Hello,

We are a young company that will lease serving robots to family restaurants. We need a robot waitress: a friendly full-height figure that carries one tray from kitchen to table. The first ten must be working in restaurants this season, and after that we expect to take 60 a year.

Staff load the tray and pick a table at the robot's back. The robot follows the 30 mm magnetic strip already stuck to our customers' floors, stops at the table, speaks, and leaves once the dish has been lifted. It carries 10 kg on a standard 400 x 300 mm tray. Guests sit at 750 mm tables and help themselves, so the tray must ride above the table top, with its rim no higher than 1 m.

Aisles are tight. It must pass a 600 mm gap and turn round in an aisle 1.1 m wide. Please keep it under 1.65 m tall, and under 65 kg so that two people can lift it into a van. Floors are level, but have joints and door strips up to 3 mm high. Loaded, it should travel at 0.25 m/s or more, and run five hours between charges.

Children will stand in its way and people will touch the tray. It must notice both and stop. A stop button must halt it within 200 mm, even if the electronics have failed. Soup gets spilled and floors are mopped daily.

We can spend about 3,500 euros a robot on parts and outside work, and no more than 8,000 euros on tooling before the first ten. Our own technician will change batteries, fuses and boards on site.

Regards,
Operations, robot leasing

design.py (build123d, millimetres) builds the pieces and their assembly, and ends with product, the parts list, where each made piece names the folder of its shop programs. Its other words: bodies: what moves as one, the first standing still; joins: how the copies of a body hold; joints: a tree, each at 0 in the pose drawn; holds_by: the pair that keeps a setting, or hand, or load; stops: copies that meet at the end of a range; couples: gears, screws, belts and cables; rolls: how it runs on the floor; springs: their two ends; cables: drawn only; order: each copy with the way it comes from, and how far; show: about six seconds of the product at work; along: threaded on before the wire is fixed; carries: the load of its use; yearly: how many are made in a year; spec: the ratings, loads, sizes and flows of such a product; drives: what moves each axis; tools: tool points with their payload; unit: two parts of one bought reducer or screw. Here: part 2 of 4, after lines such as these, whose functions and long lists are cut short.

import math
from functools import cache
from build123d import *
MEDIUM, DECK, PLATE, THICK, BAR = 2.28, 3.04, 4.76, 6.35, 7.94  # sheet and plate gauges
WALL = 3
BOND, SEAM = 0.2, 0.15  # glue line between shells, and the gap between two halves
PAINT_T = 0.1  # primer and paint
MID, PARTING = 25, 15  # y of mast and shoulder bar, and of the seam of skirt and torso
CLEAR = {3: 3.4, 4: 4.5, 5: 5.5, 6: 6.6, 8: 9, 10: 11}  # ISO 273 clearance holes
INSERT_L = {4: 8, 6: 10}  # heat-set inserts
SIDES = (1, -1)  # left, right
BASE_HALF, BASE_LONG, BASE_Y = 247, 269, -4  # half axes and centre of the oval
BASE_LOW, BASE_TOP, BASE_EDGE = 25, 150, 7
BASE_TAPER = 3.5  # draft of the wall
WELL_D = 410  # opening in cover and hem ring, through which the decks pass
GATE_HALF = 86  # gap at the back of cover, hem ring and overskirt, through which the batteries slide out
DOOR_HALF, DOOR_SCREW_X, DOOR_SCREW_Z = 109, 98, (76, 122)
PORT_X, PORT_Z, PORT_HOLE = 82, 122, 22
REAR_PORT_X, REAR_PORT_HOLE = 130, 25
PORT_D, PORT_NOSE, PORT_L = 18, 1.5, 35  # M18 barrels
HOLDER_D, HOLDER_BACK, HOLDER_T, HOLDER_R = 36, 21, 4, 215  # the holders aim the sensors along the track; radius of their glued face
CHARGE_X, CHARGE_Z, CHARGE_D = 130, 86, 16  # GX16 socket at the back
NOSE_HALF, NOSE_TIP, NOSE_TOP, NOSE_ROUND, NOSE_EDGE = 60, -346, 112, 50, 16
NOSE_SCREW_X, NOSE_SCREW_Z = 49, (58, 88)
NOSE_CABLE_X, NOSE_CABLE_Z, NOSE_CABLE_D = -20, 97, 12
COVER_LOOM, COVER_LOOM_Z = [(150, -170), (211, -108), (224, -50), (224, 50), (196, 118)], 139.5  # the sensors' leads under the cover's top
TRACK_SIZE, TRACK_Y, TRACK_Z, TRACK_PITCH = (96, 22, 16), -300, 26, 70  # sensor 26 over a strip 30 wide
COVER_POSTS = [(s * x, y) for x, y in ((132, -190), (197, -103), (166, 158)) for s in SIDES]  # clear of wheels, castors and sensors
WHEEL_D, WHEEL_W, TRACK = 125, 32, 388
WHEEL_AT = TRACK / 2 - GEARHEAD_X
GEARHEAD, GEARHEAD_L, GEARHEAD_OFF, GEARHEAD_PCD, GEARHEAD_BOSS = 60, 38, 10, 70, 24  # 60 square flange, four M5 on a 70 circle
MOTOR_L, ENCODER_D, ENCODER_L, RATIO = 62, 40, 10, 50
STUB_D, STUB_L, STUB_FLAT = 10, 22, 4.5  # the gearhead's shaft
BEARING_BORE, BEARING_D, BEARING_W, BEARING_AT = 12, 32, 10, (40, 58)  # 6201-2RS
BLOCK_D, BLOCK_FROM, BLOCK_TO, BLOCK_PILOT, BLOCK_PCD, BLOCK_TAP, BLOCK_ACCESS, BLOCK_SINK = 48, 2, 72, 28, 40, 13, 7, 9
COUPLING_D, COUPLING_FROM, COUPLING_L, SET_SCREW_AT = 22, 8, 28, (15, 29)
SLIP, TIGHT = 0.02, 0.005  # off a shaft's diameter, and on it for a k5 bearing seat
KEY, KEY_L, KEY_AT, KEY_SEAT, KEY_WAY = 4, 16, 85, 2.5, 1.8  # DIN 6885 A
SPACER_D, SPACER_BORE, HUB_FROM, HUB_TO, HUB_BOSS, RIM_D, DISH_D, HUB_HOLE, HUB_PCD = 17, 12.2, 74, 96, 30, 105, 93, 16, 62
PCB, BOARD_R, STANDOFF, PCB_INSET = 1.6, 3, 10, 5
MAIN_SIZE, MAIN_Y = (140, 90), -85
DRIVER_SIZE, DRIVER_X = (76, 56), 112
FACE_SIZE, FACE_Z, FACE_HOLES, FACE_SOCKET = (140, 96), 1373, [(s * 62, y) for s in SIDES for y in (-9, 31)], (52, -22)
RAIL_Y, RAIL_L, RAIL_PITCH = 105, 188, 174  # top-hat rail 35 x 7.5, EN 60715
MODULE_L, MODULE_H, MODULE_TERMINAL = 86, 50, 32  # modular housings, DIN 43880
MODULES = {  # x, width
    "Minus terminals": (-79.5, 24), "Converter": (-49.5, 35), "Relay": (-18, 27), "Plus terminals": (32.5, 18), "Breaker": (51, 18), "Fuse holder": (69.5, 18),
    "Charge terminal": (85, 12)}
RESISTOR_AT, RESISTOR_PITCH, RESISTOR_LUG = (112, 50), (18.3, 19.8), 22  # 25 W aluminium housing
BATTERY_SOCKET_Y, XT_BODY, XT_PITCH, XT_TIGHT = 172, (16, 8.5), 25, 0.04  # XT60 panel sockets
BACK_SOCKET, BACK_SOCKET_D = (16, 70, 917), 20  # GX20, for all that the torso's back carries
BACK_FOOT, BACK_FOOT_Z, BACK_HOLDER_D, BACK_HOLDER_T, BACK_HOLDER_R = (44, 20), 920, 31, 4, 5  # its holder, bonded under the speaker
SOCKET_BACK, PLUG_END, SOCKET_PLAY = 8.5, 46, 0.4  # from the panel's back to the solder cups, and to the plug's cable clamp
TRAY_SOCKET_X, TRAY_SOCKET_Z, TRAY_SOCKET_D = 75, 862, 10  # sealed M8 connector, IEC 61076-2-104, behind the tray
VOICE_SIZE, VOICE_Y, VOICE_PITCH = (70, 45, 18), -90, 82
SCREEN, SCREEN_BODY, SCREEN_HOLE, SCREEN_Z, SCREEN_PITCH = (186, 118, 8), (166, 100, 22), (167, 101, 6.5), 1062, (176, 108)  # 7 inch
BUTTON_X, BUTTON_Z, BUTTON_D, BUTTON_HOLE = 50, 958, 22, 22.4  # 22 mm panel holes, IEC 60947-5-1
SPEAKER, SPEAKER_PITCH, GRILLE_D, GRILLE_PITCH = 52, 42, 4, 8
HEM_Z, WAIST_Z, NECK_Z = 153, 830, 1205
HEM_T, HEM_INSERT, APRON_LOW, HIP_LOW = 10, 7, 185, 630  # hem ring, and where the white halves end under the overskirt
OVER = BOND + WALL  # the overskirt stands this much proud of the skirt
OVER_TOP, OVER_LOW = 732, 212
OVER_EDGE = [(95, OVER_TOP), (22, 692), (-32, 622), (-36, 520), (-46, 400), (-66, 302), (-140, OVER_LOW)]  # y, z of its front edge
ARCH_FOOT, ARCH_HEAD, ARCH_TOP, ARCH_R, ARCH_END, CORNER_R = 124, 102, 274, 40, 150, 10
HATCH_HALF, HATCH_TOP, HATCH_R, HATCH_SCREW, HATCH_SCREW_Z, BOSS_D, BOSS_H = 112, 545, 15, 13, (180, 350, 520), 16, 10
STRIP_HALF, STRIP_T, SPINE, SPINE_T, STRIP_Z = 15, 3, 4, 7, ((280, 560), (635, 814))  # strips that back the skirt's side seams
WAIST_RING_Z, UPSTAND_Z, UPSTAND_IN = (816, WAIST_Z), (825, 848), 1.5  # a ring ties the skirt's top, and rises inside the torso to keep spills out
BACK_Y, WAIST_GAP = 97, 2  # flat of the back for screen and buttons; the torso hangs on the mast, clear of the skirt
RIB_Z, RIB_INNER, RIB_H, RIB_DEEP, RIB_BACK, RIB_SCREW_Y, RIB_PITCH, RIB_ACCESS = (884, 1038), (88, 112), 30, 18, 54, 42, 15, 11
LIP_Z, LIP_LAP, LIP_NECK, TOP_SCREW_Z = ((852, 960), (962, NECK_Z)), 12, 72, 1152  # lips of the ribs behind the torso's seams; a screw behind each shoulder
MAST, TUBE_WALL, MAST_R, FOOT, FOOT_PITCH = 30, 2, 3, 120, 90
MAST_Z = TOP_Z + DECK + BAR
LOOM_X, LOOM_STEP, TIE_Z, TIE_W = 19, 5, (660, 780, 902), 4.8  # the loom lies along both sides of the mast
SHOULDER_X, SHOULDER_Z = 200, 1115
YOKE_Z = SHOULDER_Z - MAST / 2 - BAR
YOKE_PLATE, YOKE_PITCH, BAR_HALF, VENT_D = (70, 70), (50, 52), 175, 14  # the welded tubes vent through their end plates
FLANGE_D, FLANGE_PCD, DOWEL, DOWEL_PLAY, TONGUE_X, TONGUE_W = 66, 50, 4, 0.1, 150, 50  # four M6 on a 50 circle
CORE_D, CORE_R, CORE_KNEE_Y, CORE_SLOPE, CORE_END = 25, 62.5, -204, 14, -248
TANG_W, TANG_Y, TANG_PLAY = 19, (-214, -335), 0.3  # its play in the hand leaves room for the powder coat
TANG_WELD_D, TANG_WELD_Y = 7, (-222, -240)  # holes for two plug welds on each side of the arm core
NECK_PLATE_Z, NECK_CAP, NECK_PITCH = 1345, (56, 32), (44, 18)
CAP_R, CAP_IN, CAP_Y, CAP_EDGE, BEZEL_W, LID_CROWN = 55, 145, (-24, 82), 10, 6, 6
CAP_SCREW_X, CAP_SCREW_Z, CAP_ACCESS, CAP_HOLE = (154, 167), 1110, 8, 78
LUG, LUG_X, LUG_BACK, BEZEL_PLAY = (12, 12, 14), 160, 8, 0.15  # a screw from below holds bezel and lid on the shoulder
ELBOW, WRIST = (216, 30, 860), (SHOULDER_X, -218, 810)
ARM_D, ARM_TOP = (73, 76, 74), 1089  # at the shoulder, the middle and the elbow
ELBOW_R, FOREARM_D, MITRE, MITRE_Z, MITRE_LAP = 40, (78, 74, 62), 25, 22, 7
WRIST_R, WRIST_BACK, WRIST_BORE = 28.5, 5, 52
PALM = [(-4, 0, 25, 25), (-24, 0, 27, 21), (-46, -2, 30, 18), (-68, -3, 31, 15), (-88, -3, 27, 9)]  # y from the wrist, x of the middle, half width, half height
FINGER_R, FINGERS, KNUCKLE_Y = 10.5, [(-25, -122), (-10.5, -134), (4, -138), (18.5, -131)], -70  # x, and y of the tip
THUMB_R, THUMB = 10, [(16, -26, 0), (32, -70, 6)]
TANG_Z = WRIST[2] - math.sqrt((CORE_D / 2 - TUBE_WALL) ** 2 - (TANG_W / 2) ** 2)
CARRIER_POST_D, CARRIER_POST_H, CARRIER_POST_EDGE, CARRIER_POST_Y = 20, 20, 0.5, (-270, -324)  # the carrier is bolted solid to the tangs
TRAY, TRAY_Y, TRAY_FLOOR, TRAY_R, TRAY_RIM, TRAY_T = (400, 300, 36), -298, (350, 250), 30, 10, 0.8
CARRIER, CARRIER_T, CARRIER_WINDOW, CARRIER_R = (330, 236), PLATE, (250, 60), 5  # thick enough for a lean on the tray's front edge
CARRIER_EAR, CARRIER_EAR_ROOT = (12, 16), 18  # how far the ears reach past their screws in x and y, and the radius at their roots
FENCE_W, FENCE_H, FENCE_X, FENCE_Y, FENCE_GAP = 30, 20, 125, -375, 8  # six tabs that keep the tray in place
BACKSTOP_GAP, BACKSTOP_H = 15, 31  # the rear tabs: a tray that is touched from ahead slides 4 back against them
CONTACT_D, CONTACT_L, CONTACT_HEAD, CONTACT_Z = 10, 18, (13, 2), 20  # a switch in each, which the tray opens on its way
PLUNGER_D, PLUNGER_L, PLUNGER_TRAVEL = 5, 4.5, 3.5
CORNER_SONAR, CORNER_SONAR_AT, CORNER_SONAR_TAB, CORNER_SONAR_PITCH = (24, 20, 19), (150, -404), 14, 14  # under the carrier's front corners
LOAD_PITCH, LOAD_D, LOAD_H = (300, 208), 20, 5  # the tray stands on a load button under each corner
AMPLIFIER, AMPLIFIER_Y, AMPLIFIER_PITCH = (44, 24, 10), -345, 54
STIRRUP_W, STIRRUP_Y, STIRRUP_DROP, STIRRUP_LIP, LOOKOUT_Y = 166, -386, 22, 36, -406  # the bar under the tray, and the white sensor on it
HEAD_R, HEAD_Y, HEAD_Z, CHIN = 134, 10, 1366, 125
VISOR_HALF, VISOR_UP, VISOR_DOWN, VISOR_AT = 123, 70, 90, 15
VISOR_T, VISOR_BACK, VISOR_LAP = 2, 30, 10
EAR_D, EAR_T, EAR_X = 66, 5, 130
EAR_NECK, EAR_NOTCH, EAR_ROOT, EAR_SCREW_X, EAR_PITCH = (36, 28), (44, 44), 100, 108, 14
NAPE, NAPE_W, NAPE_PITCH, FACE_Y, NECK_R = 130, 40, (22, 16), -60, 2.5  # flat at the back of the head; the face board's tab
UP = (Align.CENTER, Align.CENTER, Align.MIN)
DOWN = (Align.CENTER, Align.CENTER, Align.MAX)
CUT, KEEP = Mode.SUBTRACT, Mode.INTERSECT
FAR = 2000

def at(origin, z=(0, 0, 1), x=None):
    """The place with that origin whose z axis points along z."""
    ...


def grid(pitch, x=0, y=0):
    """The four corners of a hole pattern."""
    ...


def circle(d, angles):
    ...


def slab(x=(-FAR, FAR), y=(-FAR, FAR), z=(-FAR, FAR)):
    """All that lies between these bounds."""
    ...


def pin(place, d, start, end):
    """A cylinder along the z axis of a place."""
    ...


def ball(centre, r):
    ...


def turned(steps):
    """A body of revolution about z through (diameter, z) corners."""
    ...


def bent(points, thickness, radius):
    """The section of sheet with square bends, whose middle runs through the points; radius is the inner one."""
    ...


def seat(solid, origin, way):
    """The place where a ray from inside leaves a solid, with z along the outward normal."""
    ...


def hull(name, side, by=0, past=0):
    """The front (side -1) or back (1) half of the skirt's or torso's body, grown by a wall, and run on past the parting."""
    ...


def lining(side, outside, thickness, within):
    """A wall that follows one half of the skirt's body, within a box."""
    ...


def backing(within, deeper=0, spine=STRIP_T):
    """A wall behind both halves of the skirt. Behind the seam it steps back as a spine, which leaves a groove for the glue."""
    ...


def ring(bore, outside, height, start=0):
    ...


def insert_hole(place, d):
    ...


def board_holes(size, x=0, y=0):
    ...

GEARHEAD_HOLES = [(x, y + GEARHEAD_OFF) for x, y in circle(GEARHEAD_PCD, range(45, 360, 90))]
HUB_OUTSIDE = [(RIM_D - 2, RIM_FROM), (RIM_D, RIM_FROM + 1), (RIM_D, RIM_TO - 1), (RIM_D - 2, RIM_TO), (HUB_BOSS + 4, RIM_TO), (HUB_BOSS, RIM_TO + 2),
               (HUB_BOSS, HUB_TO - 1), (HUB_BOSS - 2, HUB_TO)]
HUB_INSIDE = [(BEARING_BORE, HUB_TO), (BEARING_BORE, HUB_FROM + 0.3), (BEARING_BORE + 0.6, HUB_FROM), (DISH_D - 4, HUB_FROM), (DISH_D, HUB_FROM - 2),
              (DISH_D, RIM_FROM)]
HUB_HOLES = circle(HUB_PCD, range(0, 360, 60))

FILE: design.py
def make_wheel_hub():
    with BuildPart() as hub:
        add(turned(HUB_OUTSIDE + HUB_INSIDE))
        add(slab(x=(0, BEARING_BORE / 2 + KEY_WAY), y=(-KEY / 2, KEY / 2)), mode=CUT)
        with Locations(*HUB_HOLES):
            Hole(HUB_HOLE / 2)
    return hub.part


def make_tyre():
    with BuildPart() as tyre:
        with Locations((0, 0, WHEEL_AT)):
            Cylinder(WHEEL_D / 2, WHEEL_W)
            fillet(tyre.edges().filter_by(GeomType.CIRCLE), 4)
            Hole(RIM_D / 2)
    return tyre.part


MOTOR_AXIS = Pos(0, GEARHEAD_OFF, -GEARHEAD_L)


def make_gearhead():
    with BuildPart() as case:
        with BuildSketch():
            with Locations((0, GEARHEAD_OFF)):
                RectangleRounded(GEARHEAD, GEARHEAD, 4)
        extrude(amount=-GEARHEAD_L)
        Cylinder(GEARHEAD_BOSS / 2 - SLIP, 4, align=UP)
        add(pin(MOTOR_AXIS, GEARHEAD - 6, 3, GEARHEAD_L - 12), mode=CUT)  # room of the gear train
        add([pin(Pos(), STUB_D + 0.1, -14, 5), pin(MOTOR_AXIS, 8.1, 0, 4)], mode=CUT)
        with Locations(*GEARHEAD_HOLES):
            Hole(5 / 2, 10)
    return case.part


def make_gearhead_shaft():
    with BuildPart() as shaft:
        add(turned([(0, -22.7), (28, -22.7), (28, -12.2), (STUB_D - SLIP, -12.2), (STUB_D - SLIP, STUB_L - 0.5), (STUB_D - 1, STUB_L), (0, STUB_L)]))
        add(slab(y=(-FAR, -STUB_FLAT), z=(COUPLING_FROM, FAR)), mode=CUT)
    return shaft.part


def make_motor():
    with BuildPart() as motor:
        with BuildSketch():
            RectangleRounded(GEARHEAD, GEARHEAD, 4)
        extrude(amount=-8)
        Cylinder(GEARHEAD / 2 - 0.5, MOTOR_L, align=DOWN)
        add([pin(Pos(), 40, 6 - MOTOR_L, -8), pin(Pos(), 8.1, -MOTOR_L, 0)], mode=CUT)
    return motor.part


def make_motor_rotor():
    end = -MOTOR_L
    return turned([(0, 15), (8, 15), (8, -8.2), (39, -10), (39, end + 20), (18, end + 18), (18, end + 6.2), (8, end + 6.2), (8, end - 2), (24, end - 2),
                   (24, end - 5), (0, end - 5)])


def make_encoder():
    end = -MOTOR_L - ENCODER_L
    return turned([(0, end), (ENCODER_D, end), (ENCODER_D, -MOTOR_L), (ENCODER_D - 4, -MOTOR_L), (ENCODER_D - 4, end + 3), (0, end + 3)])


# ================================================================ electrics
def bare_board(size, holes):
    with BuildPart() as board:
        with BuildSketch():
            RectangleRounded(*size, BOARD_R)
            with Locations(*holes):
                Circle(3.2 / 2, mode=CUT)
        extrude(amount=PCB)
    return board.part


def make_main_board():
    return bare_board(MAIN_SIZE, board_holes(MAIN_SIZE))


def make_driver_board():
    return bare_board(DRIVER_SIZE, board_holes(DRIVER_SIZE))


def make_face_board():
    return bare_board(FACE_SIZE, FACE_HOLES)


def make_rail():
    with BuildPart() as rail:
        with BuildSketch(Plane.YZ):
            add(bent([(-17.5, 7), (-13, 7), (-13, 0.5), (13, 0.5), (13, 7), (17.5, 7)], 1, 0.5))
        extrude(amount=RAIL_L / 2, both=True)
        with GridLocations(RAIL_PITCH, 0, 2, 1):
            Hole(CLEAR[4] / 2)
    return rail.part


def rail_module(name):
    width = MODULES[name][1]
    with BuildPart() as module:
        add(slab((-width / 2, width / 2), (-MODULE_L / 2, MODULE_L / 2), (4, MODULE_H)))
        if "terminal" not in name:
            add(slab((-width / 2, width / 2), (-22.5, 22.5), (MODULE_H, MODULE_H + 18)))
        if name in ("Breaker", "Fuse holder"):  # toggle
            add(slab((-5, 5), (-2, 8), (MODULE_H + 18, MODULE_H + 27)))
        add([slab(y=(-17.55, 17.55), z=(6.45, 7.5)), slab(y=(-17, 17), z=(0, 7.5))], mode=CUT)  # claws round the rail's lips
        with Locations(*[(0, s * 33, MODULE_H) for s in SIDES]):  # terminal screws
            Hole(3, 6)
    return module.part


def make_voice_module():
    with BuildPart() as module:
        Box(*VOICE_SIZE, align=UP)
        Box(VOICE_PITCH + 10, 14, 2, align=UP)
        with GridLocations(VOICE_PITCH, 0, 2, 1):
            Hole(CLEAR[3] / 2)
    return module.part


def make_brake_resistor():
    with BuildPart() as resistor:
        Box(28, 14, 14, align=UP)
        Box(28, 28, 2, align=UP)
        add(pin(at((0, 0, 7), (1, 0, 0)), 3, -RESISTOR_LUG - 2, RESISTOR_LUG + 2))
        with Locations(*grid(RESISTOR_PITCH)[::3]):
            Hole(3.2 / 2)
    return resistor.part


def make_battery_socket():
    with BuildPart() as socket:
        with BuildSketch():
            RectangleRounded(XT_PITCH + 9, 16, 4)
            with GridLocations(XT_PITCH, 0, 2, 1):
                Circle(CLEAR[3] / 2, mode=CUT)
        extrude(amount=3)
        with BuildSketch():
            RectangleRounded(*XT_BODY, 1)
            RectangleRounded(XT_BODY[0] - 2, XT_BODY[1] - 2, 1, mode=CUT)
        extrude(amount=-8)
        with GridLocations(7.2, 0, 2, 1):  # solder cups
            Cylinder(2, 8, align=UP)
    return socket.part


def make_battery_plug():
    with BuildPart() as body:
        for less, start in ((2 - XT_TIGHT, -0.5), (0, -8)):
            with BuildSketch(Plane.XY.offset(start)):
                RectangleRounded(XT_BODY[0] - less, XT_BODY[1] - less, 1)
            extrude(amount=-8)
    return body.part


def loom_socket(d):
    """The panel's back lies on its flange at z = 0, and the plug comes from +z."""
    return turned([(0, -SOCKET_BACK), (d, -SOCKET_BACK), (d, -2.5), (d + 4, -2.5), (d + 4, 0), (d, 0), (d, 13), (d - 3, 13), (d - 3, 1), (0, 1)])


def loom_plug(d):
    """Plugged in, with its ring screwed home."""
    return turned([(0, 1.2), (d - 3.3, 1.2), (d - 3.3, 13), (d, 13), (d, 6), (d + 3.5, 6), (d + 3.5, 17), (d + 1, 17), (d + 1, PLUG_END - 12), (d - 5, PLUG_END - 8),
                   (d - 5, PLUG_END), (0, PLUG_END)])


def make_back_holder():
    """An eye for the socket, on a foot that is bonded to the flat of the torso's back; z is the socket's axis, and the foot lies towards +y."""
    wall, rise = BACK_Y - WALL - BOND - BACK_SOCKET[1], BACK_FOOT_Z - BACK_SOCKET[2]
    foot = (rise - BACK_FOOT[1] / 2, rise + BACK_FOOT[1] / 2)
    with BuildPart() as holder:
        add([slab(foot, (wall - BACK_HOLDER_T, wall), (0, BACK_FOOT[0])), slab(foot, (0, wall), (0, BACK_HOLDER_T))])
        fillet(holder.edges().filter_by(Axis.X).sort_by_distance((rise, wall - BACK_HOLDER_T, BACK_HOLDER_T))[0], BACK_HOLDER_R)
        Cylinder(BACK_HOLDER_D / 2, BACK_HOLDER_T, align=UP)
        Hole((BACK_SOCKET_D + SOCKET_PLAY) / 2)
    return holder.part


def make_tray_socket():
    return turned([(0, -10), (9, -10), (9, -2), (13, -2), (13, 0), (TRAY_SOCKET_D, 0), (TRAY_SOCKET_D, 8), (8, 8), (8, 1), (0, 1)])


def make_tray_plug():
    """Angled: its lead leaves along +x."""
    with BuildPart() as body:
        add(turned([(0, 0), (8, 0), (8, 6.5), (10, 6.5), (10, 11), (12.5, 11), (12.5, 25), (0, 25)]))
        add(pin(at((0, 0, 19), (1, 0, 0)), 10, 0, 24))
    return body.part


def make_loom_clip():
    """The leads run along x, under its foot."""
    foot = BASE_TOP - WALL - COVER_LOOM_Z
    with BuildPart() as clip:
        add([slab((-8, 8), (-8, 8), (foot - 2, foot)), pin(at((0, 0, 0), (1, 0, 0)), 13, -4, 4)])
        add([pin(at((0, 0, 0), (1, 0, 0)), 10, -4, 4), slab(y=(-1, 1), z=(-FAR, 0))], mode=CUT)
    return clip.part


def make_port_sensor():
    end = PORT_NOSE - PORT_L
    return turned([(0, PORT_NOSE - 0.6), (15, PORT_NOSE - 0.6), (15, PORT_NOSE), (PORT_D, PORT_NOSE), (PORT_D, end), (8, end - 4), (0, end - 4)])


def make_track_sensor():
    with BuildPart() as sensor:
        Box(*TRACK_SIZE, align=UP)
        fillet(sensor.edges().filter_by(Axis.Z), 6)
        with GridLocations(TRACK_PITCH, 0, 2, 1):
            Hole(CLEAR[4] / 2)
    return sensor.part


def make_charge_socket():
    with BuildPart() as socket:
        add(turned([(0, -7.5), (CHARGE_D, -7.5), (CHARGE_D, -2.5), (19, -2.5), (19, 0), (CHARGE_D, 0), (CHARGE_D, 11.5), (13.2, 11.5), (13.2, 1), (0, 1)]))
        with Locations((0, 0, -12)), PolarLocations(3.8, 3):
            Cylinder(1, 21.5, align=UP)
    return socket.part


def make_screen():
    with BuildPart() as screen:
        with BuildSketch():
            RectangleRounded(*SCREEN[:2], 5)
        extrude(amount=SCREEN[2])
        chamfer(screen.edges().group_by(Axis.Z)[-1], 1.5)
        with BuildSketch():
            RectangleRounded(*SCREEN_BODY[:2], 6)
        extrude(amount=-SCREEN_BODY[2])
        with Locations((0, 0, SCREEN[2] - 2)):
            add(make_screen_glass(), mode=CUT)
        with Locations(*[at((x, y, 0), (0, 0, -1)) for x, y in grid(SCREEN_PITCH)]):
            Hole(3 / 2, 6)
    return screen.part


def make_screen_glass():
    with BuildPart() as glass:
        Box(156, 88, 2, align=UP)
    return glass.part


def make_stop_body():
    return turned([(0, -13), (BUTTON_D, -13), (BUTTON_D, 0), (29.5, 0), (29.5, 10), (27.5, 11), (18.3, 11), (18.3, 5), (0, 5)])


def make_stop_head():
    with BuildPart() as head:
        with Locations((0, 0, 20)):
            Cylinder(20, 19, align=UP)
        fillet(head.edges().group_by(Axis.Z)[-1], 9.5)
        add(pin(Pos(), 18, 10, 20))
    return head.part


def make_stop_nut():
    with BuildPart() as ring_nut:
        add(ring(BUTTON_D, 29, 6, -8))
        with PolarLocations(29 / 2, 12):
            Hole(1.45)
    return ring_nut.part


def make_stop_contacts():
    with BuildPart() as contacts:
        add(slab((-14.75, 14.75), (-14.75, 14.75), (-19, -13)))
        add(slab((-10, 10), (-19, 19), (-47, -19)))
    return contacts.part


def make_power_switch():
    return turned([(0, 1.6), (15, 1.6), (15, 1), (18, 1), (18, 2), (23, 2), (25, 0.6), (25, 0), (BUTTON_D, 0), (BUTTON_D, -20), (19, -20), (19, -36), (0, -36)])


def make_speaker():
    with BuildPart() as speaker:
        with BuildSketch():
            RectangleRounded(SPEAKER, SPEAKER, 5)
            with Locations(*grid(SPEAKER_PITCH)):
                Circle(CLEAR[3] / 2, mode=CUT)
        extrude(amount=-2)
        add(turned([(0, -2), (47, -2), (30, -20), (40, -20), (40, -34), (0, -34)]))  # basket and magnet
        add(turned([(0, 0), (44, 0), (16, -11), (0, -8)]), mode=CUT)  # cone
    return speaker.part


def make_load_button():
    return turned([(0, 0), (LOAD_D, 0), (LOAD_D, LOAD_H - 1), (6, LOAD_H - 1), (5, LOAD_H), (0, LOAD_H)])


def make_load_amplifier():
    with BuildPart() as module:
        Box(*AMPLIFIER, align=DOWN)
        Box(AMPLIFIER_PITCH + 8, 10, 2, align=DOWN)
        with GridLocations(AMPLIFIER_PITCH, 0, 2, 1):
            Hole(CLEAR[3] / 2)
    return module.part


def make_tray_sensor():
    """An upright M18 barrel whose head looks forward."""
    with BuildPart() as sensor:
        add(turned([(0, 21), (17, 21), (21, 19), (21, 0), (PORT_D, 0), (PORT_D, -11), (10, -14), (0, -14)]))
        add(pin(at((0, 0, 11), (0, -1, 0)), 9, 9, 12), mode=CUT)  # window
    return sensor.part


def make_corner_sonar():
    """It hangs under the carrier by a tab at its back, and looks along -y."""
    wide, long, high = CORNER_SONAR
    with BuildPart() as sonar:
        Box(*CORNER_SONAR, align=DOWN)
        fillet(sonar.edges().filter_by(Axis.Y).group_by(Axis.Z)[0], 6)
        add(slab((-wide / 2, wide / 2), (0, long / 2 + CORNER_SONAR_TAB), (-2, 0)))
        with Locations(at((0, -long / 2, -high / 2), (0, -1, 0))):  # transducer
            Hole(7, 1)
        with Locations((0, (long + CORNER_SONAR_TAB) / 2)), GridLocations(CORNER_SONAR_PITCH, 0, 2, 1):
            Hole(CLEAR[3] / 2)
    return sonar.part


def make_contact_body():
    """Its head lies on the tab at z = 0."""
    (head, high), bore = CONTACT_HEAD, PLUNGER_D + 0.2
    return turned([(0, -CONTACT_L), (CONTACT_D, -CONTACT_L), (CONTACT_D, 0), (head, 0), (head, high - 1), (head - 4, high), (bore, high),
                   (bore, -PLUNGER_TRAVEL - 2.1), (0, -PLUNGER_TRAVEL - 2.1)])


def make_contact_plunger():
    with BuildPart() as plunger:
        add(pin(Pos(), PLUNGER_D, -2, CONTACT_HEAD[1] + PLUNGER_L))
        fillet(plunger.edges().sort_by(Axis.Z)[-1], 1)
    return plunger.part


# ================================================================ base cover and nose
@cache
def base_body(by=0, low=BASE_LOW):
    """The base's outer body, grown by a wall."""
    with BuildPart() as body:
        for z in (low, BASE_TOP + by):
            more = BASE_TAPER * (BASE_TOP - z) / (BASE_TOP - BASE_LOW)
            with BuildSketch(Plane((0, BASE_Y, z))):
                Ellipse(BASE_HALF - BASE_TAPER + by + more, BASE_LONG - BASE_TAPER + by + more)
        loft(ruled=True)
        fillet(body.edges().group_by(Axis.Z)[-1], BASE_EDGE + by)
    return body.solid()


def base_seat(x, z, way):
    return seat(base_body(), (x, 0, z), (0, way, 0))


def aimed(port, s):
    """The place in the middle of a port's wall whose z axis looks straight along the track, on the left (s = 1) or right; the wall's normal leans to its x."""
    normal = port.z_axis.direction
    up = Vector(0, 0, 1) - normal * normal.Z
    beam = Vector(0, 1, -up.Y / up.Z) * math.copysign(1, normal.Y)
    return at(port.position - normal * WALL / 2, beam, up.cross(beam) * -s * beam.Y)


FRONT_PORTS = [base_seat(s * PORT_X, PORT_Z, -1) for s in SIDES]
REAR_PORTS = [base_seat(s * REAR_PORT_X, PORT_Z, 1) for s in SIDES]
FRONT_BEAMS, REAR_BEAMS = ([aimed(port, s) for port, s in zip(ports, SIDES)] for ports in (FRONT_PORTS, REAR_PORTS))
CHARGE_PORT = base_seat(CHARGE_X, CHARGE_Z, 1)
NOSE_SCREWS = [base_seat(s * NOSE_SCREW_X, z, -1) for s in SIDES for z in NOSE_SCREW_Z]
NOSE_CABLE = base_seat(NOSE_CABLE_X, NOSE_CABLE_Z, -1)
DOOR_SEATS = [base_seat(s * DOOR_SCREW_X, z, 1) for s in SIDES for z in DOOR_SCREW_Z]
BASE_HOLES = [*((p, PORT_HOLE) for p in FRONT_PORTS), *((p, REAR_PORT_HOLE) for p in REAR_PORTS), (CHARGE_PORT, CHARGE_D + 0.5),
              *((p, CLEAR[4]) for p in NOSE_SCREWS + DOOR_SEATS), (NOSE_CABLE, NOSE_CABLE_D), *((Pos(x, y, BASE_TOP), CLEAR[6]) for x, y in COVER_POSTS)]
HATCH_T = WALL + PAINT_T


def make_base_cover():
    with BuildPart() as cover:
        add(base_body())
        add(base_body(-WALL, BASE_LOW - 1), mode=CUT)
        add([pin(Pos(0, 0, BASE_TOP), WELL_D, -2 * WALL, WALL), slab((-GATE_HALF, GATE_HALF), (0, FAR))], mode=CUT)
        add([pin(place, d, -2 * WALL, WALL) for place, d in BASE_HOLES], mode=CUT)
    return cover.part


def make_battery_door():
    """It laps the gap in the base cover; its top reaches in under the hatch."""
    with BuildPart() as door:
        add(base_body(HATCH_T))
        add(slab((-DOOR_HALF, DOOR_HALF), (0, FAR), (0, HEM_Z - 0.4)), mode=KEEP)
        add([base_body(PAINT_T, BASE_LOW - 1), hull("skirt", 1, BOND + 0.5, 20)], mode=CUT)
        add([pin(place, CLEAR[4], -WALL, 2 * WALL) for place in DOOR_SEATS], mode=CUT)
    return door.part


def sensor_holder(port, beam):
    """A cup with a slanted rim, bonded behind a port: one nut lies in its hexagon, and the other clamps the barrel to its floor."""
    lean = port.z_axis.direction.get_angle(beam.z_axis.direction)
    wall = Rot(0, lean, 0) * Pos(0, 0, -WALL / 2 - BOND - HOLDER_R) * Rot(90, 0, 0)
    with BuildPart() as holder:
        add(ring(PORT_D + 0.5, HOLDER_D, 2 * HOLDER_BACK, -HOLDER_BACK))
        add(pin(wall, 2 * HOLDER_R, -HOLDER_D, HOLDER_D), mode=KEEP)
        with BuildSketch(Plane.XY.offset(HOLDER_T - HOLDER_BACK)):
            RegularPolygon(24.5 / 2, 6, major_radius=False)
        extrude(amount=2 * HOLDER_BACK, mode=CUT)
    return holder.part


def make_front_sensor_holder():
    return sensor_holder(FRONT_PORTS[0], FRONT_BEAMS[0])


def make_rear_sensor_holder():
    return sensor_holder(REAR_PORTS[0], REAR_BEAMS[0])


def nose_body(by):
    back = BASE_Y - BASE_LONG + 2 * NOSE_EDGE
    with BuildPart() as body:
        add(slab((-NOSE_HALF - by, NOSE_HALF + by), (NOSE_TIP - by, back), (BASE_LOW + by, NOSE_TOP + by)))
        fillet(body.edges().filter_by(Axis.Z).group_by(Axis.Y)[0], NOSE_ROUND + by)
        fillet([e for e in body.edges().group_by(Axis.Z)[-1] if e.center().Y < back - 1], NOSE_EDGE + by)
    return body.part


TRACK_SEATS = [at((s * TRACK_PITCH / 2, TRACK_Y, TRACK_Z + TRACK_SIZE[2]), (0, 0, -1)) for s in SIDES]


def make_nose():
    with BuildPart() as nose:
        add(nose_body(-WALL))
        for s in SIDES:  # screw posts along the back edges, and two for the sensor
            add(slab((s * (NOSE_SCREW_X - 7), s * NOSE_HALF), (TRACK_Y + 18, 0), (NOSE_SCREW_Z[0] - 8, FAR)), mode=CUT)
        add([pin(place, 12, -NOSE_TOP, 0) for place in TRACK_SEATS], mode=CUT)
        room = nose.part
        add(nose_body(0), mode=Mode.REPLACE)
        add([room, base_body(0, BASE_LOW - 10)], mode=CUT)
        add([insert_hole(place * Rot(180, 0, 0) * Pos(0, 0, -0.2), 4) for place in NOSE_SCREWS] + [insert_hole(place, 4) for place in TRACK_SEATS], mode=CUT)
    return nose.part


# ================================================================ skirt
def hem_points(side):
    body = hull("skirt", side, BOND - 0.1)
    return [tuple(seat(body, (0, PARTING + side, BASE_TOP + HEM_T), (side * x, side * y, 0)).position)[:2] for x, y in circle(2, range(5, 180, 10))]

def make_hem_ring():
    with BuildPart() as hem:
        with BuildSketch(Plane.XY.offset(BASE_TOP)):  # the overskirt's inside at the ring's top
            with BuildLine():
                Spline(*hem_points(-1), *hem_points(1), periodic=True)
            make_face()
            Circle(WELL_D / 2, mode=CUT)
            Rectangle(2 * GATE_HALF, FAR, align=(Align.CENTER, Align.MIN), mode=CUT)
            with Locations(*COVER_POSTS):
                Circle(HEM_INSERT / 2, mode=CUT)
        extrude(amount=HEM_T, dir=(0, 0, 1))
    return hem.part


def trimmed(side, low, high, depth=FAR):
    """What is kept of a half shell: it ends half a seam short of the parting."""
    return slab(y=(PARTING + side * SEAM / 2, side * depth), z=(low, high))


def skirt_shell(side, outside, low, high):
    with BuildPart() as shell:
        add(hull("skirt", side, outside))
        add(trimmed(side, low, high), mode=KEEP)
        add(hull("skirt", side, outside - WALL, 2), mode=CUT)
    return shell.part


def make_skirt_front():
    return skirt_shell(-1, 0, APRON_LOW, WAIST_Z)


def make_skirt_back():
    return skirt_shell(1, 0, HIP_LOW, WAIST_Z)


def behind_seam(levels):
    """The room behind the left seam, between these heights."""
    return slab((0, FAR), (PARTING - STRIP_HALF, PARTING + STRIP_HALF), levels)


@cache
def make_left_lower_strip():
    """Below the hip the rear half is thicker, to reach the overskirt."""
    with BuildPart() as strip:
        add(backing(behind_seam(STRIP_Z[0]), spine=SPINE_T))
        add(lining(1, 0, WALL + STRIP_T / 4, behind_seam(STRIP_Z[0]) & slab(y=(PARTING + 2, FAR))))
    return strip.part


@cache
def make_left_upper_strip():
    with BuildPart() as strip:
        add(backing(behind_seam(STRIP_Z[1]), spine=SPINE_T))
    return strip.part


def mirrored(part):
    with BuildPart() as right:
        add(part)
        mirror(about=Plane.YZ, mode=Mode.REPLACE)
    return right.part


def make_right_lower_strip():
    return mirrored(make_left_lower_strip())


def make_right_upper_strip():
    return mirrored(make_left_upper_strip())


def make_waist_ring():
    with BuildPart() as waist:
        add(backing(slab(z=WAIST_RING_Z)))
        add(backing(slab(z=UPSTAND_Z), UPSTAND_IN))
    return waist.part


def overskirt_edge():
    """From the side (y, z): the overskirt's edge from the hip down to the hem."""
    with BuildLine() as edge:
        flank = Spline(*OVER_EDGE, tangents=[(-1, -0.25), (-1, 0)], tangent_scalars=[1, 0.7])
        Line(flank @ 1, (-BASE_LONG, OVER_LOW))
    return edge.wire()


def arch_edge():
    """From the front (x, z): the hem, which rises to an arch in the middle."""
    half = [(ARCH_END, OVER_LOW), (ARCH_FOOT, OVER_LOW), (ARCH_HEAD, ARCH_TOP)]
    with BuildLine() as edge:
        FilletPolyline(*half, *[(-x, z) for x, z in half[::-1]], radius=[CORNER_R, ARCH_R, ARCH_R, CORNER_R])
    return edge.wire()


def side_opening():
    with BuildSketch() as opening:
        with BuildLine():
            add(overskirt_edge())
            Polyline((-BASE_LONG, OVER_LOW), (-BASE_LONG, WAIST_Z), (OVER_EDGE[0][0], WAIST_Z), OVER_EDGE[0])
        make_face()
    return opening.sketch


def make_overskirt_front():
    with BuildPart() as shell:
        add(skirt_shell(-1, OVER, HEM_Z, OVER_TOP))
        for s in SIDES:
            with BuildSketch(Plane.YZ.offset(s * (ARCH_END - CORNER_R))):
                add(side_opening())
            extrude(amount=BASE_HALF, dir=(s, 0, 0), mode=CUT)
        with BuildSketch(Plane.XZ):
            with BuildLine():
                add(arch_edge())
                Polyline((ARCH_END, OVER_LOW), (ARCH_END, WAIST_Z), (-ARCH_END, WAIST_Z), (-ARCH_END, OVER_LOW))
            make_face()
        extrude(amount=2 * BASE_LONG, dir=(0, -1, 0), mode=CUT)
    return shell.part


HATCH_SEATS = [seat(hull("skirt", 1, OVER), (s * (HATCH_HALF - HATCH_SCREW), 0, z), (0, 1, 0)) for s in SIDES for z in HATCH_SCREW_Z]


def hatch_opening():
    """From behind (x, z): it runs out through the hem."""
    with BuildSketch() as opening:
        with Locations((0, HATCH_TOP - HATCH_SCREW)):
            RectangleRounded(2 * GATE_HALF, HATCH_TOP - HEM_Z + 2 * HATCH_R, HATCH_R, align=(Align.CENTER, Align.MAX))
    return opening.sketch


def make_overskirt_back():
    with BuildPart() as shell:
        add(skirt_shell(1, OVER, HEM_Z, OVER_TOP))
        with BuildSketch(Plane.YZ):
            add(side_opening())
        extrude(amount=BASE_HALF, both=True, mode=CUT)
        with BuildSketch(Plane.XZ):
            add(hatch_opening())
        extrude(amount=2 * BASE_LONG, dir=(0, 1, 0), mode=CUT)
        add([pin(place, CLEAR[4], -2 * WALL, WALL) for place in HATCH_SEATS], mode=CUT)
    return shell.part


def make_hatch():
    with BuildPart() as hatch:
        add(hull("skirt", 1, OVER + 0.1 + WALL))
        add(slab(x=(-HATCH_HALF, HATCH_HALF), z=(HEM_Z, HATCH_TOP)), mode=KEEP)
        add(hull("skirt", 1, OVER + 0.1, 2), mode=CUT)
        add([pin(place, CLEAR[4], -WALL, 2 * WALL) for place in HATCH_SEATS], mode=CUT)
    return hatch.part


def make_hatch_boss():
    with BuildPart() as boss:
        Cylinder(BOSS_D / 2, BOSS_H, align=DOWN)
        Hole(5 / 2)
    return boss.part


# ================================================================ torso
BACK = at((0, BACK_Y, 0), (0, 1, 0), (-1, 0, 0))  # seen from behind: x to the robot's right, y up
RIB_SCREW_Z = [RIB_Z[:1], (RIB_Z[1], TOP_SCREW_Z)]
RIB_SEATS = [[seat(hull("torso", 1), (0, RIB_SCREW_Y, z), (s, 0, 0)) for z in levels for s in SIDES] for levels in RIB_SCREW_Z]
TRAY_PORT = seat(hull("torso", -1), (TRAY_SOCKET_X, 0, TRAY_SOCKET_Z), (0, -1, 0))
GRILLE = [(0, BUTTON_Z)] + [(x, y + BUTTON_Z) for k in (1, 2) for x, y in circle(2 * k * GRILLE_PITCH, range(0, 360, 60 // k))]
BACK_HOLES = {CLEAR[3]: grid(SCREEN_PITCH, 0, SCREEN_Z) + grid(SPEAKER_PITCH, 0, BUTTON_Z), GRILLE_D: GRILLE}
BAR_NOTCH, NOTCH_R = MAST / 2 + 2, MAST_R + 2


def make_torso_front():
    with BuildPart() as shell:
        add(hull("torso", -1))
        add(trimmed(-1, WAIST_Z + WAIST_GAP, NECK_Z - PAINT_T), mode=KEEP)
        add(hull("torso", -1, -WALL, 2), mode=CUT)
        with BuildSketch(Plane.YZ):
            with Locations((MID, SHOULDER_Z)):
                RectangleRounded(2 * BAR_NOTCH, 2 * BAR_NOTCH, NOTCH_R)
        extrude(amount=FAR, both=True, mode=CUT)
        add(pin(TRAY_PORT, TRAY_SOCKET_D + 0.2, -2 * WALL, WALL), mode=CUT)
    return shell.part


def make_torso_back():
    with BuildPart() as shell:
        add(hull("torso", 1))
        add(trimmed(1, WAIST_Z + WAIST_GAP, NECK_Z - PAINT_T, BACK_Y), mode=KEEP)
        add(hull("torso", 1, -WALL, 2) & slab(y=(-FAR, BACK_Y - WALL)), mode=CUT)
        add(slab(y=(-FAR, MID + BAR_NOTCH), z=(SHOULDER_Z - BAR_NOTCH, SHOULDER_Z + BAR_NOTCH)), mode=CUT)
        with BuildSketch(Plane(BACK)):
            with Locations((0, SCREEN_Z)):
                RectangleRounded(*SCREEN_HOLE)
            for d, places in (*BACK_HOLES.items(), (BUTTON_HOLE, [(s * BUTTON_X, BUTTON_Z) for s in SIDES])):
                with Locations(*places):
                    Circle(d / 2)
        extrude(amount=-2 * WALL, mode=CUT)
        add([pin(place, CLEAR[4], -2 * WALL, WALL) for pair in RIB_SEATS for place in pair], mode=CUT)
    return shell.part


def rib_bolts(k):
    return [at((0, MID - MAST / 2, RIB_Z[k] + s * RIB_PITCH / 2), (0, 1, 0)) for s in SIDES]


def torso_rib(k):
    """A beam in front of the mast. Its ends and their lips are bonded in the front half, and reach back across the seam to carry the rear one."""
    front, skin = MID - MAST / 2, -WALL - PAINT_T
    beam = slab(y=(front - RIB_DEEP, front), z=(RIB_Z[k] - RIB_H / 2, RIB_Z[k] + RIB_H / 2))
    ends = [slab((s * RIB_INNER[k], s * FAR), (front - RIB_DEEP, RIB_BACK), (z - RIB_H / 2, z + RIB_H / 2)) for z in RIB_SCREW_Z[k] for s in SIDES]
    ends += [slab((s * RIB_INNER[k], s * FAR), (front - RIB_DEEP, front), (RIB_Z[k], RIB_SCREW_Z[k][-1])) for s in SIDES if k]  # stiles up to the top screws
    lips = slab(y=(front - RIB_DEEP, PARTING + LIP_LAP), z=LIP_Z[k])
    with BuildPart() as rib:
        for side, by, wall, reach in ((-1, skin, WALL, (-FAR, PARTING - 1)), (1, skin, WALL, (PARTING + 1, FAR)),
                                      (-1, skin - 1, SPINE_T, (PARTING - SPINE, PARTING + SPINE))):  # the groove at the spine keeps the glue off the rear half
            stock = hull("torso", side, by, 2 * SPINE) & (lips.fuse(*ends) & slab(y=reach))
            add(stock - hull("torso", side, by - wall, 2 * SPINE).cut(beam, *ends))
        add([slab(y=(MID - BAR_NOTCH, FAR), z=(SHOULDER_Z - BAR_NOTCH, SHOULDER_Z + BAR_NOTCH)), slab(x=(-LIP_NECK, LIP_NECK), z=(SHOULDER_Z, FAR))], mode=CUT)
        add([insert_hole(place, 6) for place in rib_bolts(k)] + [insert_hole(place * Pos(0, 0, -WALL - 0.3), 4) for place in RIB_SEATS[k]], mode=CUT)
    return rib.part


def make_waist_rib():
    return torso_rib(0)


def make_chest_rib():
    return torso_rib(1)


# ================================================================ frame of the figure
MAST_L = YOKE_Z - BAR - MAST_Z
NECK_L = NECK_PLATE_Z - PLATE - SHOULDER_Z - MAST / 2
FLANGE_HOLES, DOWEL_AT = circle(FLANGE_PCD, range(45, 360, 90)), (FLANGE_PCD / 2, 0)
MAST_HOLES = [Pos(0, -MID, -MAST_Z) * place * Rot(180, 0, 0) for k in (0, 1) for place in rib_bolts(k)]
MAST_ACCESS = [Pos(0, MAST - MID, -MAST_Z) * place for k in (0, 1) for place in rib_bolts(k)]
BAR_HOLES, BAR_ACCESS = ([at((s * x, side * MAST / 2, CAP_SCREW_Z - SHOULDER_Z), (0, side, 0)) for s in SIDES for x in CAP_SCREW_X] for side in SIDES)
TANG_WELDS = [at((s * CORE_D / 2, y, WRIST[2]), (s, 0, 0)) for s in SIDES for y in TANG_WELD_Y]


def mast_section():
    with BuildSketch() as tube:
        RectangleRounded(MAST, MAST, MAST_R)
        RectangleRounded(MAST - 2 * TUBE_WALL, MAST - 2 * TUBE_WALL, MAST_R - TUBE_WALL, mode=CUT)
    return tube.sketch


def flat_plate(size, thickness, pitch, hole, middle):
    with BuildPart() as plate:
        with BuildSketch():
            RectangleRounded(*size, 6)
            with Locations(*grid(pitch)):
                Circle(hole / 2, mode=CUT)
            if middle:
                Circle(middle / 2, mode=CUT)
        extrude(amount=thickness)
    return plate.part


def make_mast():
    with BuildPart() as mast:
        extrude(mast_section(), amount=MAST_L)
        with Locations(*MAST_HOLES):
            Hole(CLEAR[6] / 2, MAST / 2)
        with Locations(*MAST_ACCESS):  # the heads of the ribs' screws pass the rear wall
            Hole(RIB_ACCESS / 2, MAST / 2)
    return mast.part


def make_cable_tie():
    with BuildPart() as tie:
        with BuildSketch() as bundle:
            RectangleRounded(MAST, MAST, MAST_R)
            RectangleRounded(2 * (LOOM_X + LOOM_STEP + 3), 20, 4)
            make_hull(bundle.edges())
            inside = bundle.sketch
            offset(amount=1.2)
            add(inside, mode=CUT)
        extrude(amount=TIE_W)
    return tie.part


def make_mast_foot():
    return flat_plate((FOOT, FOOT), BAR, FOOT_PITCH, 8, VENT_D)


def make_mast_cap():
    return flat_plate(YOKE_PLATE, BAR, YOKE_PITCH, 6, VENT_D)


def make_yoke_plate():
    return flat_plate(YOKE_PLATE, BAR, YOKE_PITCH, CLEAR[6], 0)


def make_shoulder_bar():
    with BuildPart() as bar:
        with BuildSketch(Plane.YZ):
            add(mast_section())
        extrude(amount=BAR_HALF, both=True)
        with Locations(*BAR_HOLES):
            Hole(CLEAR[4] / 2, MAST / 2)
        with Locations(*BAR_ACCESS):  # the screws' heads pass the front wall
            Hole(CAP_ACCESS / 2, MAST / 2)
    return bar.part


def make_shoulder_plate():
    with BuildPart() as plate:
        with BuildSketch():
            Circle(FLANGE_D / 2)
            Rectangle(SHOULDER_X - TONGUE_X, TONGUE_W, align=(Align.MAX, Align.CENTER))
            for places, d in ((FLANGE_HOLES, CLEAR[6]), ([(0, 0)], VENT_D), ([DOWEL_AT], DOWEL + DOWEL_PLAY)):
                with Locations(*places):
                    Circle(d / 2, mode=CUT)
        extrude(amount=BAR)
    return plate.part


def make_arm_flange():
    with BuildPart() as flange:
        with BuildSketch():
            Circle(FLANGE_D / 2)
            for places, d in ((FLANGE_HOLES, 6), ([(0, 0)], VENT_D), ([DOWEL_AT], DOWEL)):
                with Locations(*places):
                    Circle(d / 2, mode=CUT)
        extrude(amount=BAR)
    return flange.part


def make_neck_post():
    with BuildPart() as post:
        Cylinder(CORE_D / 2, NECK_L, align=UP)
        Hole(CORE_D / 2 - TUBE_WALL)
    return post.part


def make_neck_cap():
    return flat_plate(NECK_CAP, PLATE, NECK_PITCH, 4, VENT_D)


CORE_PATH = [(0, MID, YOKE_Z - BAR), (0, MID, WRIST[2] + (MID - CORE_KNEE_Y) * math.tan(math.radians(CORE_SLOPE))), (0, CORE_KNEE_Y, WRIST[2]),
             (0, CORE_END, WRIST[2])]


def make_arm_core():
    with BuildPart() as core:
        with BuildLine() as path:
            FilletPolyline(*CORE_PATH, radius=CORE_R)
        with BuildSketch(Plane(CORE_PATH[0])):
            Circle(CORE_D / 2)
            Circle(CORE_D / 2 - TUBE_WALL, mode=CUT)
        sweep(path=path.wire())
        with Locations(*TANG_WELDS):
            Hole(TANG_WELD_D / 2, CORE_D / 2)
    return core.part


def make_hand_tang():
    with BuildPart() as tang:
        with BuildSketch():
            with Locations((0, sum(TANG_Y) / 2)):
                RectangleRounded(TANG_W, TANG_Y[0] - TANG_Y[1], 3)
            with Locations(*[(0, y) for y in CARRIER_POST_Y]):
                Circle(6 / 2, mode=CUT)
        extrude(amount=BAR)
    return tang.part


# ================================================================ arms
def cap_outline(by=0):
    """The shoulder from the front: round outside, flat against the torso."""
    with BuildSketch() as outline:
        Circle(CAP_R + by)
        Rectangle(SHOULDER_X - CAP_IN + by, 2 * (CAP_R + by), align=(Align.MAX, Align.CENTER))
        fillet(outline.vertices().group_by(Axis.X)[0], 8 + by if by > -7 else 1)
    return outline.sketch


def cap_body(by):
    with BuildPart() as body:
        with BuildSketch(Plane.XZ.offset(MID - CAP_Y[0] - by)):
            add(cap_outline(by))
        extrude(amount=CAP_Y[1] - CAP_Y[0], dir=(0, 1, 0))
        fillet(body.edges().group_by(Axis.Y)[-1], CAP_EDGE - 3 + by)
    return body.part


CAP_SEATS = [at((x - SHOULDER_X, MAST / 2, CAP_SCREW_Z - SHOULDER_Z), (0, -1, 0)) for x in CAP_SCREW_X]


BEZEL_SEAT = at((LUG_X - SHOULDER_X, CAP_Y[0] + LUG_BACK - MID, -CAP_R), (0, 0, -1))


def make_left_shoulder():
    inner = CAP_IN - SHOULDER_X
    with BuildPart() as cap:
        add(cap_body(0))
        add(cap_body(-WALL), mode=CUT)
        add(slab((inner + 1, BAR_HALF - SHOULDER_X - 1), (MAST / 2, CAP_Y[1] - MID - 1), (2 - MAST / 2, 3)))  # boss behind the bar
        add([slab((-FAR, 0), (-MAST / 2 - 1, MAST / 2), (-FAR, MAST / 2 + 0.5)), slab((-FAR, 0), (-TONGUE_W / 2 - 1, TONGUE_W / 2 + 1), (-FAR, WALL - CAP_R + 8))],
            mode=CUT)  # it comes down over the bar
        add(pin(Pos(1.5, 0.5, 0), CAP_HOLE, -FAR, -MAST / 2 - 5), mode=CUT)
        add([insert_hole(place, 4) for place in CAP_SEATS], mode=CUT)
        with Locations(BEZEL_SEAT):
            CounterSinkHole(CLEAR[4] / 2, BLOCK_SINK / 2, WALL + 1, 90)
    return cap.part


def make_right_shoulder():
    return mirrored(make_left_shoulder())


def make_shoulder_bezel():
    with BuildPart() as bezel:
        extrude(cap_outline(), amount=WALL)
        extrude(cap_outline(-WALL - BEZEL_PLAY), amount=-5)
        extrude(cap_outline(-BEZEL_W - 2), amount=FAR, both=True, mode=CUT)
        for s in SIDES:  # two lugs, so that one piece fits left and right
            x, y = LUG_X - SHOULDER_X, CAP_R - WALL - BEZEL_PLAY
            add(slab((x - LUG[0] / 2, x + LUG[0] / 2), (s * y, s * (y - LUG[1])), (-LUG[2], WALL)))
            add(pin(at((x, s * y, -LUG_BACK), (0, s, 0)), 5, -INSERT_L[4] - 2, 0), mode=CUT)
    return bezel.part


def make_shoulder_lid():
    radius = (CAP_R**2 * 2 + LID_CROWN**2) / (2 * LID_CROWN)
    with BuildPart() as lid:
        extrude(cap_outline(-BEZEL_W), amount=2 * LID_CROWN)
        add(ball((0, 0, LID_CROWN + 0.5 - radius), radius).rotate(Axis((0, 0, LID_CROWN + 0.5 - radius), (0, 1, 0)), 90), mode=KEEP)
    return lid.part


ARM_UP = Vector(SHOULDER_X, MID, YOKE_Z) - Vector(ELBOW)
ARM_OUT = Vector(WRIST) - Vector(ELBOW)
FOREARM = Rot(ARM_UP.get_angle(ARM_OUT), 0, 0)  # the forearm's axis, in the arm's own frame
MITRE_PLACE = Pos(0, 0, MITRE_Z) * Rot(-MITRE, 0, 0)


def arm_place(s):
    """The arm's own frame: at the elbow, z up the upper arm, the forearm towards -y."""
    up, out, elbow = (Vector(s * v.X, v.Y, v.Z) for v in (ARM_UP, ARM_OUT, Vector(ELBOW)))
    return at(elbow, up, up.cross(out))


def limb(rows):
    """A round limb about z through (diameter, z) rows."""
    with BuildPart() as body:
        with BuildSketch(Plane.XZ):
            with BuildLine():
                flank = ThreePointArc(*[(d / 2, z) for d, z in rows])
                Polyline(flank @ 1, (0, rows[-1][1]), (0, rows[0][1]), flank @ 0)
            make_face()
        revolve(axis=Axis.Z)
    return body.part


def make_upper_arm():
    top, cuff = ARM_TOP - ELBOW[2], 2 * MITRE_Z
    rows = list(zip(ARM_D[::-1], (cuff, (top + cuff) / 2, top)))
    with BuildPart() as arm:
        add([limb(rows), pin(Pos(), ARM_D[2], -cuff, cuff)])
        add([limb([(d - 2 * WALL, z) for d, z in rows]), pin(Pos(), ARM_D[2] - 2 * WALL, -cuff, cuff)], mode=CUT)
        add(slab(z=(-FAR, -MITRE_LAP)).moved(MITRE_PLACE), mode=CUT)
    return arm.part


def elbow_body(r):
    with BuildPart() as body:
        with BuildSketch(Plane.XZ):
            with BuildLine():
                RadiusArc((0, -r), (r, 0), -r)
                Polyline((r, 0), (r, 2 * r), (0, 2 * r), (0, -r))
            make_face()
        revolve(axis=Axis.Z)
    return body.part


def make_forearm():
    """z runs from the elbow to the wrist."""
    end, elbow = ARM_OUT.length - WRIST_BACK, FOREARM.inverse()
    rows = list(zip(FOREARM_D, (0, end * 0.4, end)))
    with BuildPart() as arm:
        add([elbow_body(ELBOW_R).moved(elbow), limb(rows)])
        add(slab(z=(0, FAR)).moved(elbow * MITRE_PLACE), mode=CUT)
        add([elbow_body(ARM_D[2] / 2 + 0.15).moved(elbow), limb([(d - 2 * WALL, z) for d, z in rows[:2]] + [(WRIST_BORE, end + 1)])], mode=CUT)
        add(ball((0, 0, ARM_OUT.length), WRIST_R + 0.1), mode=CUT)  # seat of the wrist
    return arm.part


def finger(root, tip, r):
    with BuildPart() as body:
        with BuildSketch(Plane.XZ):
            SlotCenterToCenter((Vector(tip) - Vector(root)).length, 2 * r, 90)
            split(bisect_by=Plane.YZ)
        revolve(axis=Axis.Z)
    return body.part.moved(at((Vector(root) + Vector(tip)) / 2, Vector(tip) - Vector(root)))


def make_left_hand():
    tang, end = TANG_Z - WRIST[2], CORE_END - WRIST[1] - 1
    with BuildPart() as hand:
        for y, x, wide, high in PALM:
            with BuildSketch(Plane((x, y, 0), (1, 0, 0), (0, -1, 0))):
                Ellipse(wide + 0.5, high)
        loft()
        add(ball((0, 0, 0), WRIST_R))
        for x, tip in FINGERS:
            add(finger((x * 0.8, KNUCKLE_Y, -0.5), (x, tip + FINGER_R, 0.5), FINGER_R))
        add(finger(*THUMB, THUMB_R))
        add(slab(y=(WRIST_R / 2, FAR)), mode=CUT)
        add([pin(at((0, 0, 0), (0, 1, 0)), d, start, WRIST_R) for d, start in ((CORE_D + 0.3, end), (CORE_D + 3, 5))], mode=CUT)
        add(slab((-TANG_W / 2 - TANG_PLAY, TANG_W / 2 + TANG_PLAY), (TANG_Y[1] - WRIST[1] - 1, 0), (tang - TANG_PLAY, tang + BAR + TANG_PLAY)), mode=CUT)
        for y in CARRIER_POST_Y:
            add([pin(Pos(0, y - WRIST[1], tang + BAR), CARRIER_POST_D + 1.5, 0, FAR), pin(Pos(0, y - WRIST[1], tang), 7, -3, 1)], mode=CUT)
    return hand.part


def make_right_hand():
    return mirrored(make_left_hand())


def make_carrier_post():
    with BuildPart() as post:
        Cylinder(CARRIER_POST_D / 2, CARRIER_POST_H, align=UP)
        Hole(CLEAR[6] / 2)
        chamfer(post.edges().filter_by(GeomType.CIRCLE), CARRIER_POST_EDGE)
    return post.part


AMPLIFIER_HOLES = [(s * AMPLIFIER_PITCH / 2, AMPLIFIER_Y) for s in SIDES]
CORNER_SONARS = [(s * CORNER_SONAR_AT[0], CORNER_SONAR_AT[1]) for s in SIDES]
SONAR_HOLES = [(x + s * CORNER_SONAR_PITCH / 2, y + (CORNER_SONAR[1] + CORNER_SONAR_TAB) / 2) for x, y in CORNER_SONARS for s in SIDES]
CONTACT_SEATS = [at((s * FENCE_X, TRAY_Y + TRAY_FLOOR[1] / 2 + BACKSTOP_GAP - CARRIER_T / 2, CONTACT_Z), (0, -1, 0)) for s in SIDES]


def make_tray_carrier():
    middle, (wide, long) = CARRIER_T / 2, CARRIER
    root, low = STIRRUP_Y + 10, middle - STIRRUP_DROP
    with BuildPart() as carrier:
        with BuildSketch(Plane.YZ):  # the stirrup of the tray's sensor
            add(bent([(root + 1, middle), (STIRRUP_Y, middle), (STIRRUP_Y, low), (STIRRUP_Y - STIRRUP_LIP, low)], CARRIER_T, CARRIER_R))
        extrude(amount=STIRRUP_W / 2, both=True)
        for s, gap, high in ((1, BACKSTOP_GAP, BACKSTOP_H), (-1, FENCE_GAP, FENCE_H)):
            end, side = TRAY_Y + s * (TRAY_FLOOR[1] / 2 + gap), s * (TRAY_FLOOR[0] / 2 + FENCE_GAP)
            with BuildSketch(*[Plane.YZ.offset(k * FENCE_X) for k in SIDES]):
                add(bent([(TRAY_Y + s * (long / 2 - 1), middle), (end, middle), (end, high)], CARRIER_T, CARRIER_R))
            extrude(amount=FENCE_W / 2, both=True)
            with BuildSketch(Plane.XZ.offset(-FENCE_Y)):
                add(bent([(s * (wide / 2 - 1), middle), (side, middle), (side, FENCE_H)], CARRIER_T, CARRIER_R))
            extrude(amount=FENCE_W / 2, both=True)
        with BuildSketch() as plate:
            with Locations((0, TRAY_Y)):
                RectangleRounded(wide, long, 10)
            with Locations((0, sum(CARRIER_POST_Y) / 2)):  # ears that lie on the posts
                RectangleRounded(2 * (SHOULDER_X + CARRIER_EAR[0]), CARRIER_POST_Y[0] - CARRIER_POST_Y[1] + 2 * CARRIER_EAR[1], 8)
            fillet(plate.vertices().sort_by_distance((0, TRAY_Y, 0))[:4], CARRIER_EAR_ROOT)
            with Locations((0, TRAY_Y + CARRIER_WINDOW[1] / 2 - 10)):
                RectangleRounded(*CARRIER_WINDOW, 20, mode=CUT)
            with Locations((0, root)):
                Rectangle(STIRRUP_W + 6, long, align=(Align.CENTER, Align.MAX), mode=CUT)
        extrude(amount=CARRIER_T)
        with Locations(*[(s * SHOULDER_X, y) for s in SIDES for y in CARRIER_POST_Y]):
            Hole(CLEAR[6] / 2)
        with Locations((0, LOOKOUT_Y)):
            Hole(PORT_D / 2 + 0.25)
        with Locations(*AMPLIFIER_HOLES, *SONAR_HOLES):
            Hole(3 / 2)
        with Locations(*CONTACT_SEATS):
            Hole((CONTACT_D + SOCKET_PLAY) / 2, CARRIER_T)
    return carrier.part


def make_tray():
    wide, long, high = TRAY
    with BuildPart() as tray:
        with BuildSketch(Plane.XY.offset(high)):
            RectangleRounded(wide, long, TRAY_R + (wide - TRAY_FLOOR[0]) / 2 - 10)
        extrude(amount=-3)  # rolled rim
        for by, mode in ((0, Mode.ADD), (TRAY_T, CUT)):
            with BuildSketch(Plane.XY.offset(by)):
                RectangleRounded(TRAY_FLOOR[0] - by, TRAY_FLOOR[1] - by, TRAY_R)
            with BuildSketch(Plane.XY.offset(high)):
                RectangleRounded(wide - 2 * (TRAY_RIM + by), long - 2 * (TRAY_RIM + by), TRAY_R + 10)
            loft(ruled=True, mode=mode)
        with BuildSketch(Plane.XY.offset(high - 3)):
            RectangleRounded(wide - 4, long - 4, TRAY_R + 13)
            RectangleRounded(wide - 2 * TRAY_RIM, long - 2 * TRAY_RIM, TRAY_R + 10, mode=CUT)
        extrude(amount=3 - TRAY_T, mode=CUT)
    return tray.part


# ================================================================ head; its origin is the middle of the ball
HEAD = Pos(0, HEAD_Y, HEAD_Z)
NECK_LEVEL = NECK_PLATE_Z - HEAD_Z
NAPE_SEATS = [at((x, NAPE, z), (0, 1, 0)) for x, z in grid(NAPE_PITCH)]
EAR_SEATS = [at((s * EAR_SCREW_X, EAR_NECK[0] / 2, k * EAR_PITCH / 2), (0, 1, 0)) for s in SIDES for k in SIDES]
FACE = at((0, FACE_Y - STANDOFF, FACE_Z - HEAD_Z), (0, -1, 0), (1, 0, 0))
FACE_SEATS = [FACE * Pos(x, y, -STANDOFF) for x, y in FACE_HOLES]


def dome(r, side):
    """The front (side -1) or back (1) half of a ball."""
    return Solid.make_sphere(r, Plane((0, 0, 0), (0, 0, -1), (0, side, 0)), 0, 90)


def head_half(side, flat):
    with BuildPart() as half:
        add(dome(HEAD_R, side))
        add(slab((BOND - EAR_X, EAR_X - BOND), (side * BOND / 2, side * flat), (BOND - CHIN, FAR)), mode=KEEP)
        add(dome(HEAD_R - WALL, side) & slab(y=(-FAR, flat - WALL)), mode=CUT)
        Box(FAR, *EAR_NOTCH, mode=CUT)
    return half.part


def visor_edge():
    """From the front (x, z): two half ellipses."""
    with BuildLine() as edge:
        EllipticalCenterArc((0, VISOR_AT), VISOR_HALF, VISOR_UP, 0, arc_size=180)
        EllipticalCenterArc((0, VISOR_AT), VISOR_HALF, VISOR_DOWN, 180, arc_size=180)
    return edge.wire()


def make_head_front():
    with BuildPart() as shell:
        add(head_half(-1, FAR / 2))
        with BuildSketch(Plane.XZ):
            make_face(visor_edge().edges())
        extrude(amount=2 * HEAD_R, dir=(0, -1, 0), mode=CUT)
    return shell.part


def make_head_back():
    with BuildPart() as shell:
        add(head_half(1, NAPE))
        add([pin(place, CLEAR[4], -2 * WALL, WALL) for place in NAPE_SEATS], mode=CUT)
    return shell.part


VISOR_R = HEAD_R - WALL - BOND


def make_visor():
    with BuildPart() as visor:
        add(dome(VISOR_R, -1))
        add(slab(y=(-FAR, -VISOR_BACK), z=(VISOR_AT - VISOR_DOWN - VISOR_LAP, VISOR_AT + VISOR_UP + VISOR_LAP)), mode=KEEP)
        add(dome(VISOR_R - VISOR_T, -1), mode=CUT)
    return visor.part


def make_ear():
    """z points into the head, from the disc's inner face."""
    with BuildPart() as ear:
        Cylinder(EAR_D / 2, EAR_T, align=DOWN)
        chamfer(ear.edges().group_by(Axis.Z)[0], 2.5)
        with BuildSketch():
            RectangleRounded(*EAR_NECK[::-1], 2)
        extrude(amount=EAR_X - EAR_ROOT)
        add([insert_hole(at((k * EAR_PITCH / 2, EAR_NECK[0] / 2, EAR_X - EAR_SCREW_X), (0, 1, 0)), 4) for k in SIDES], mode=CUT)
    return ear.part
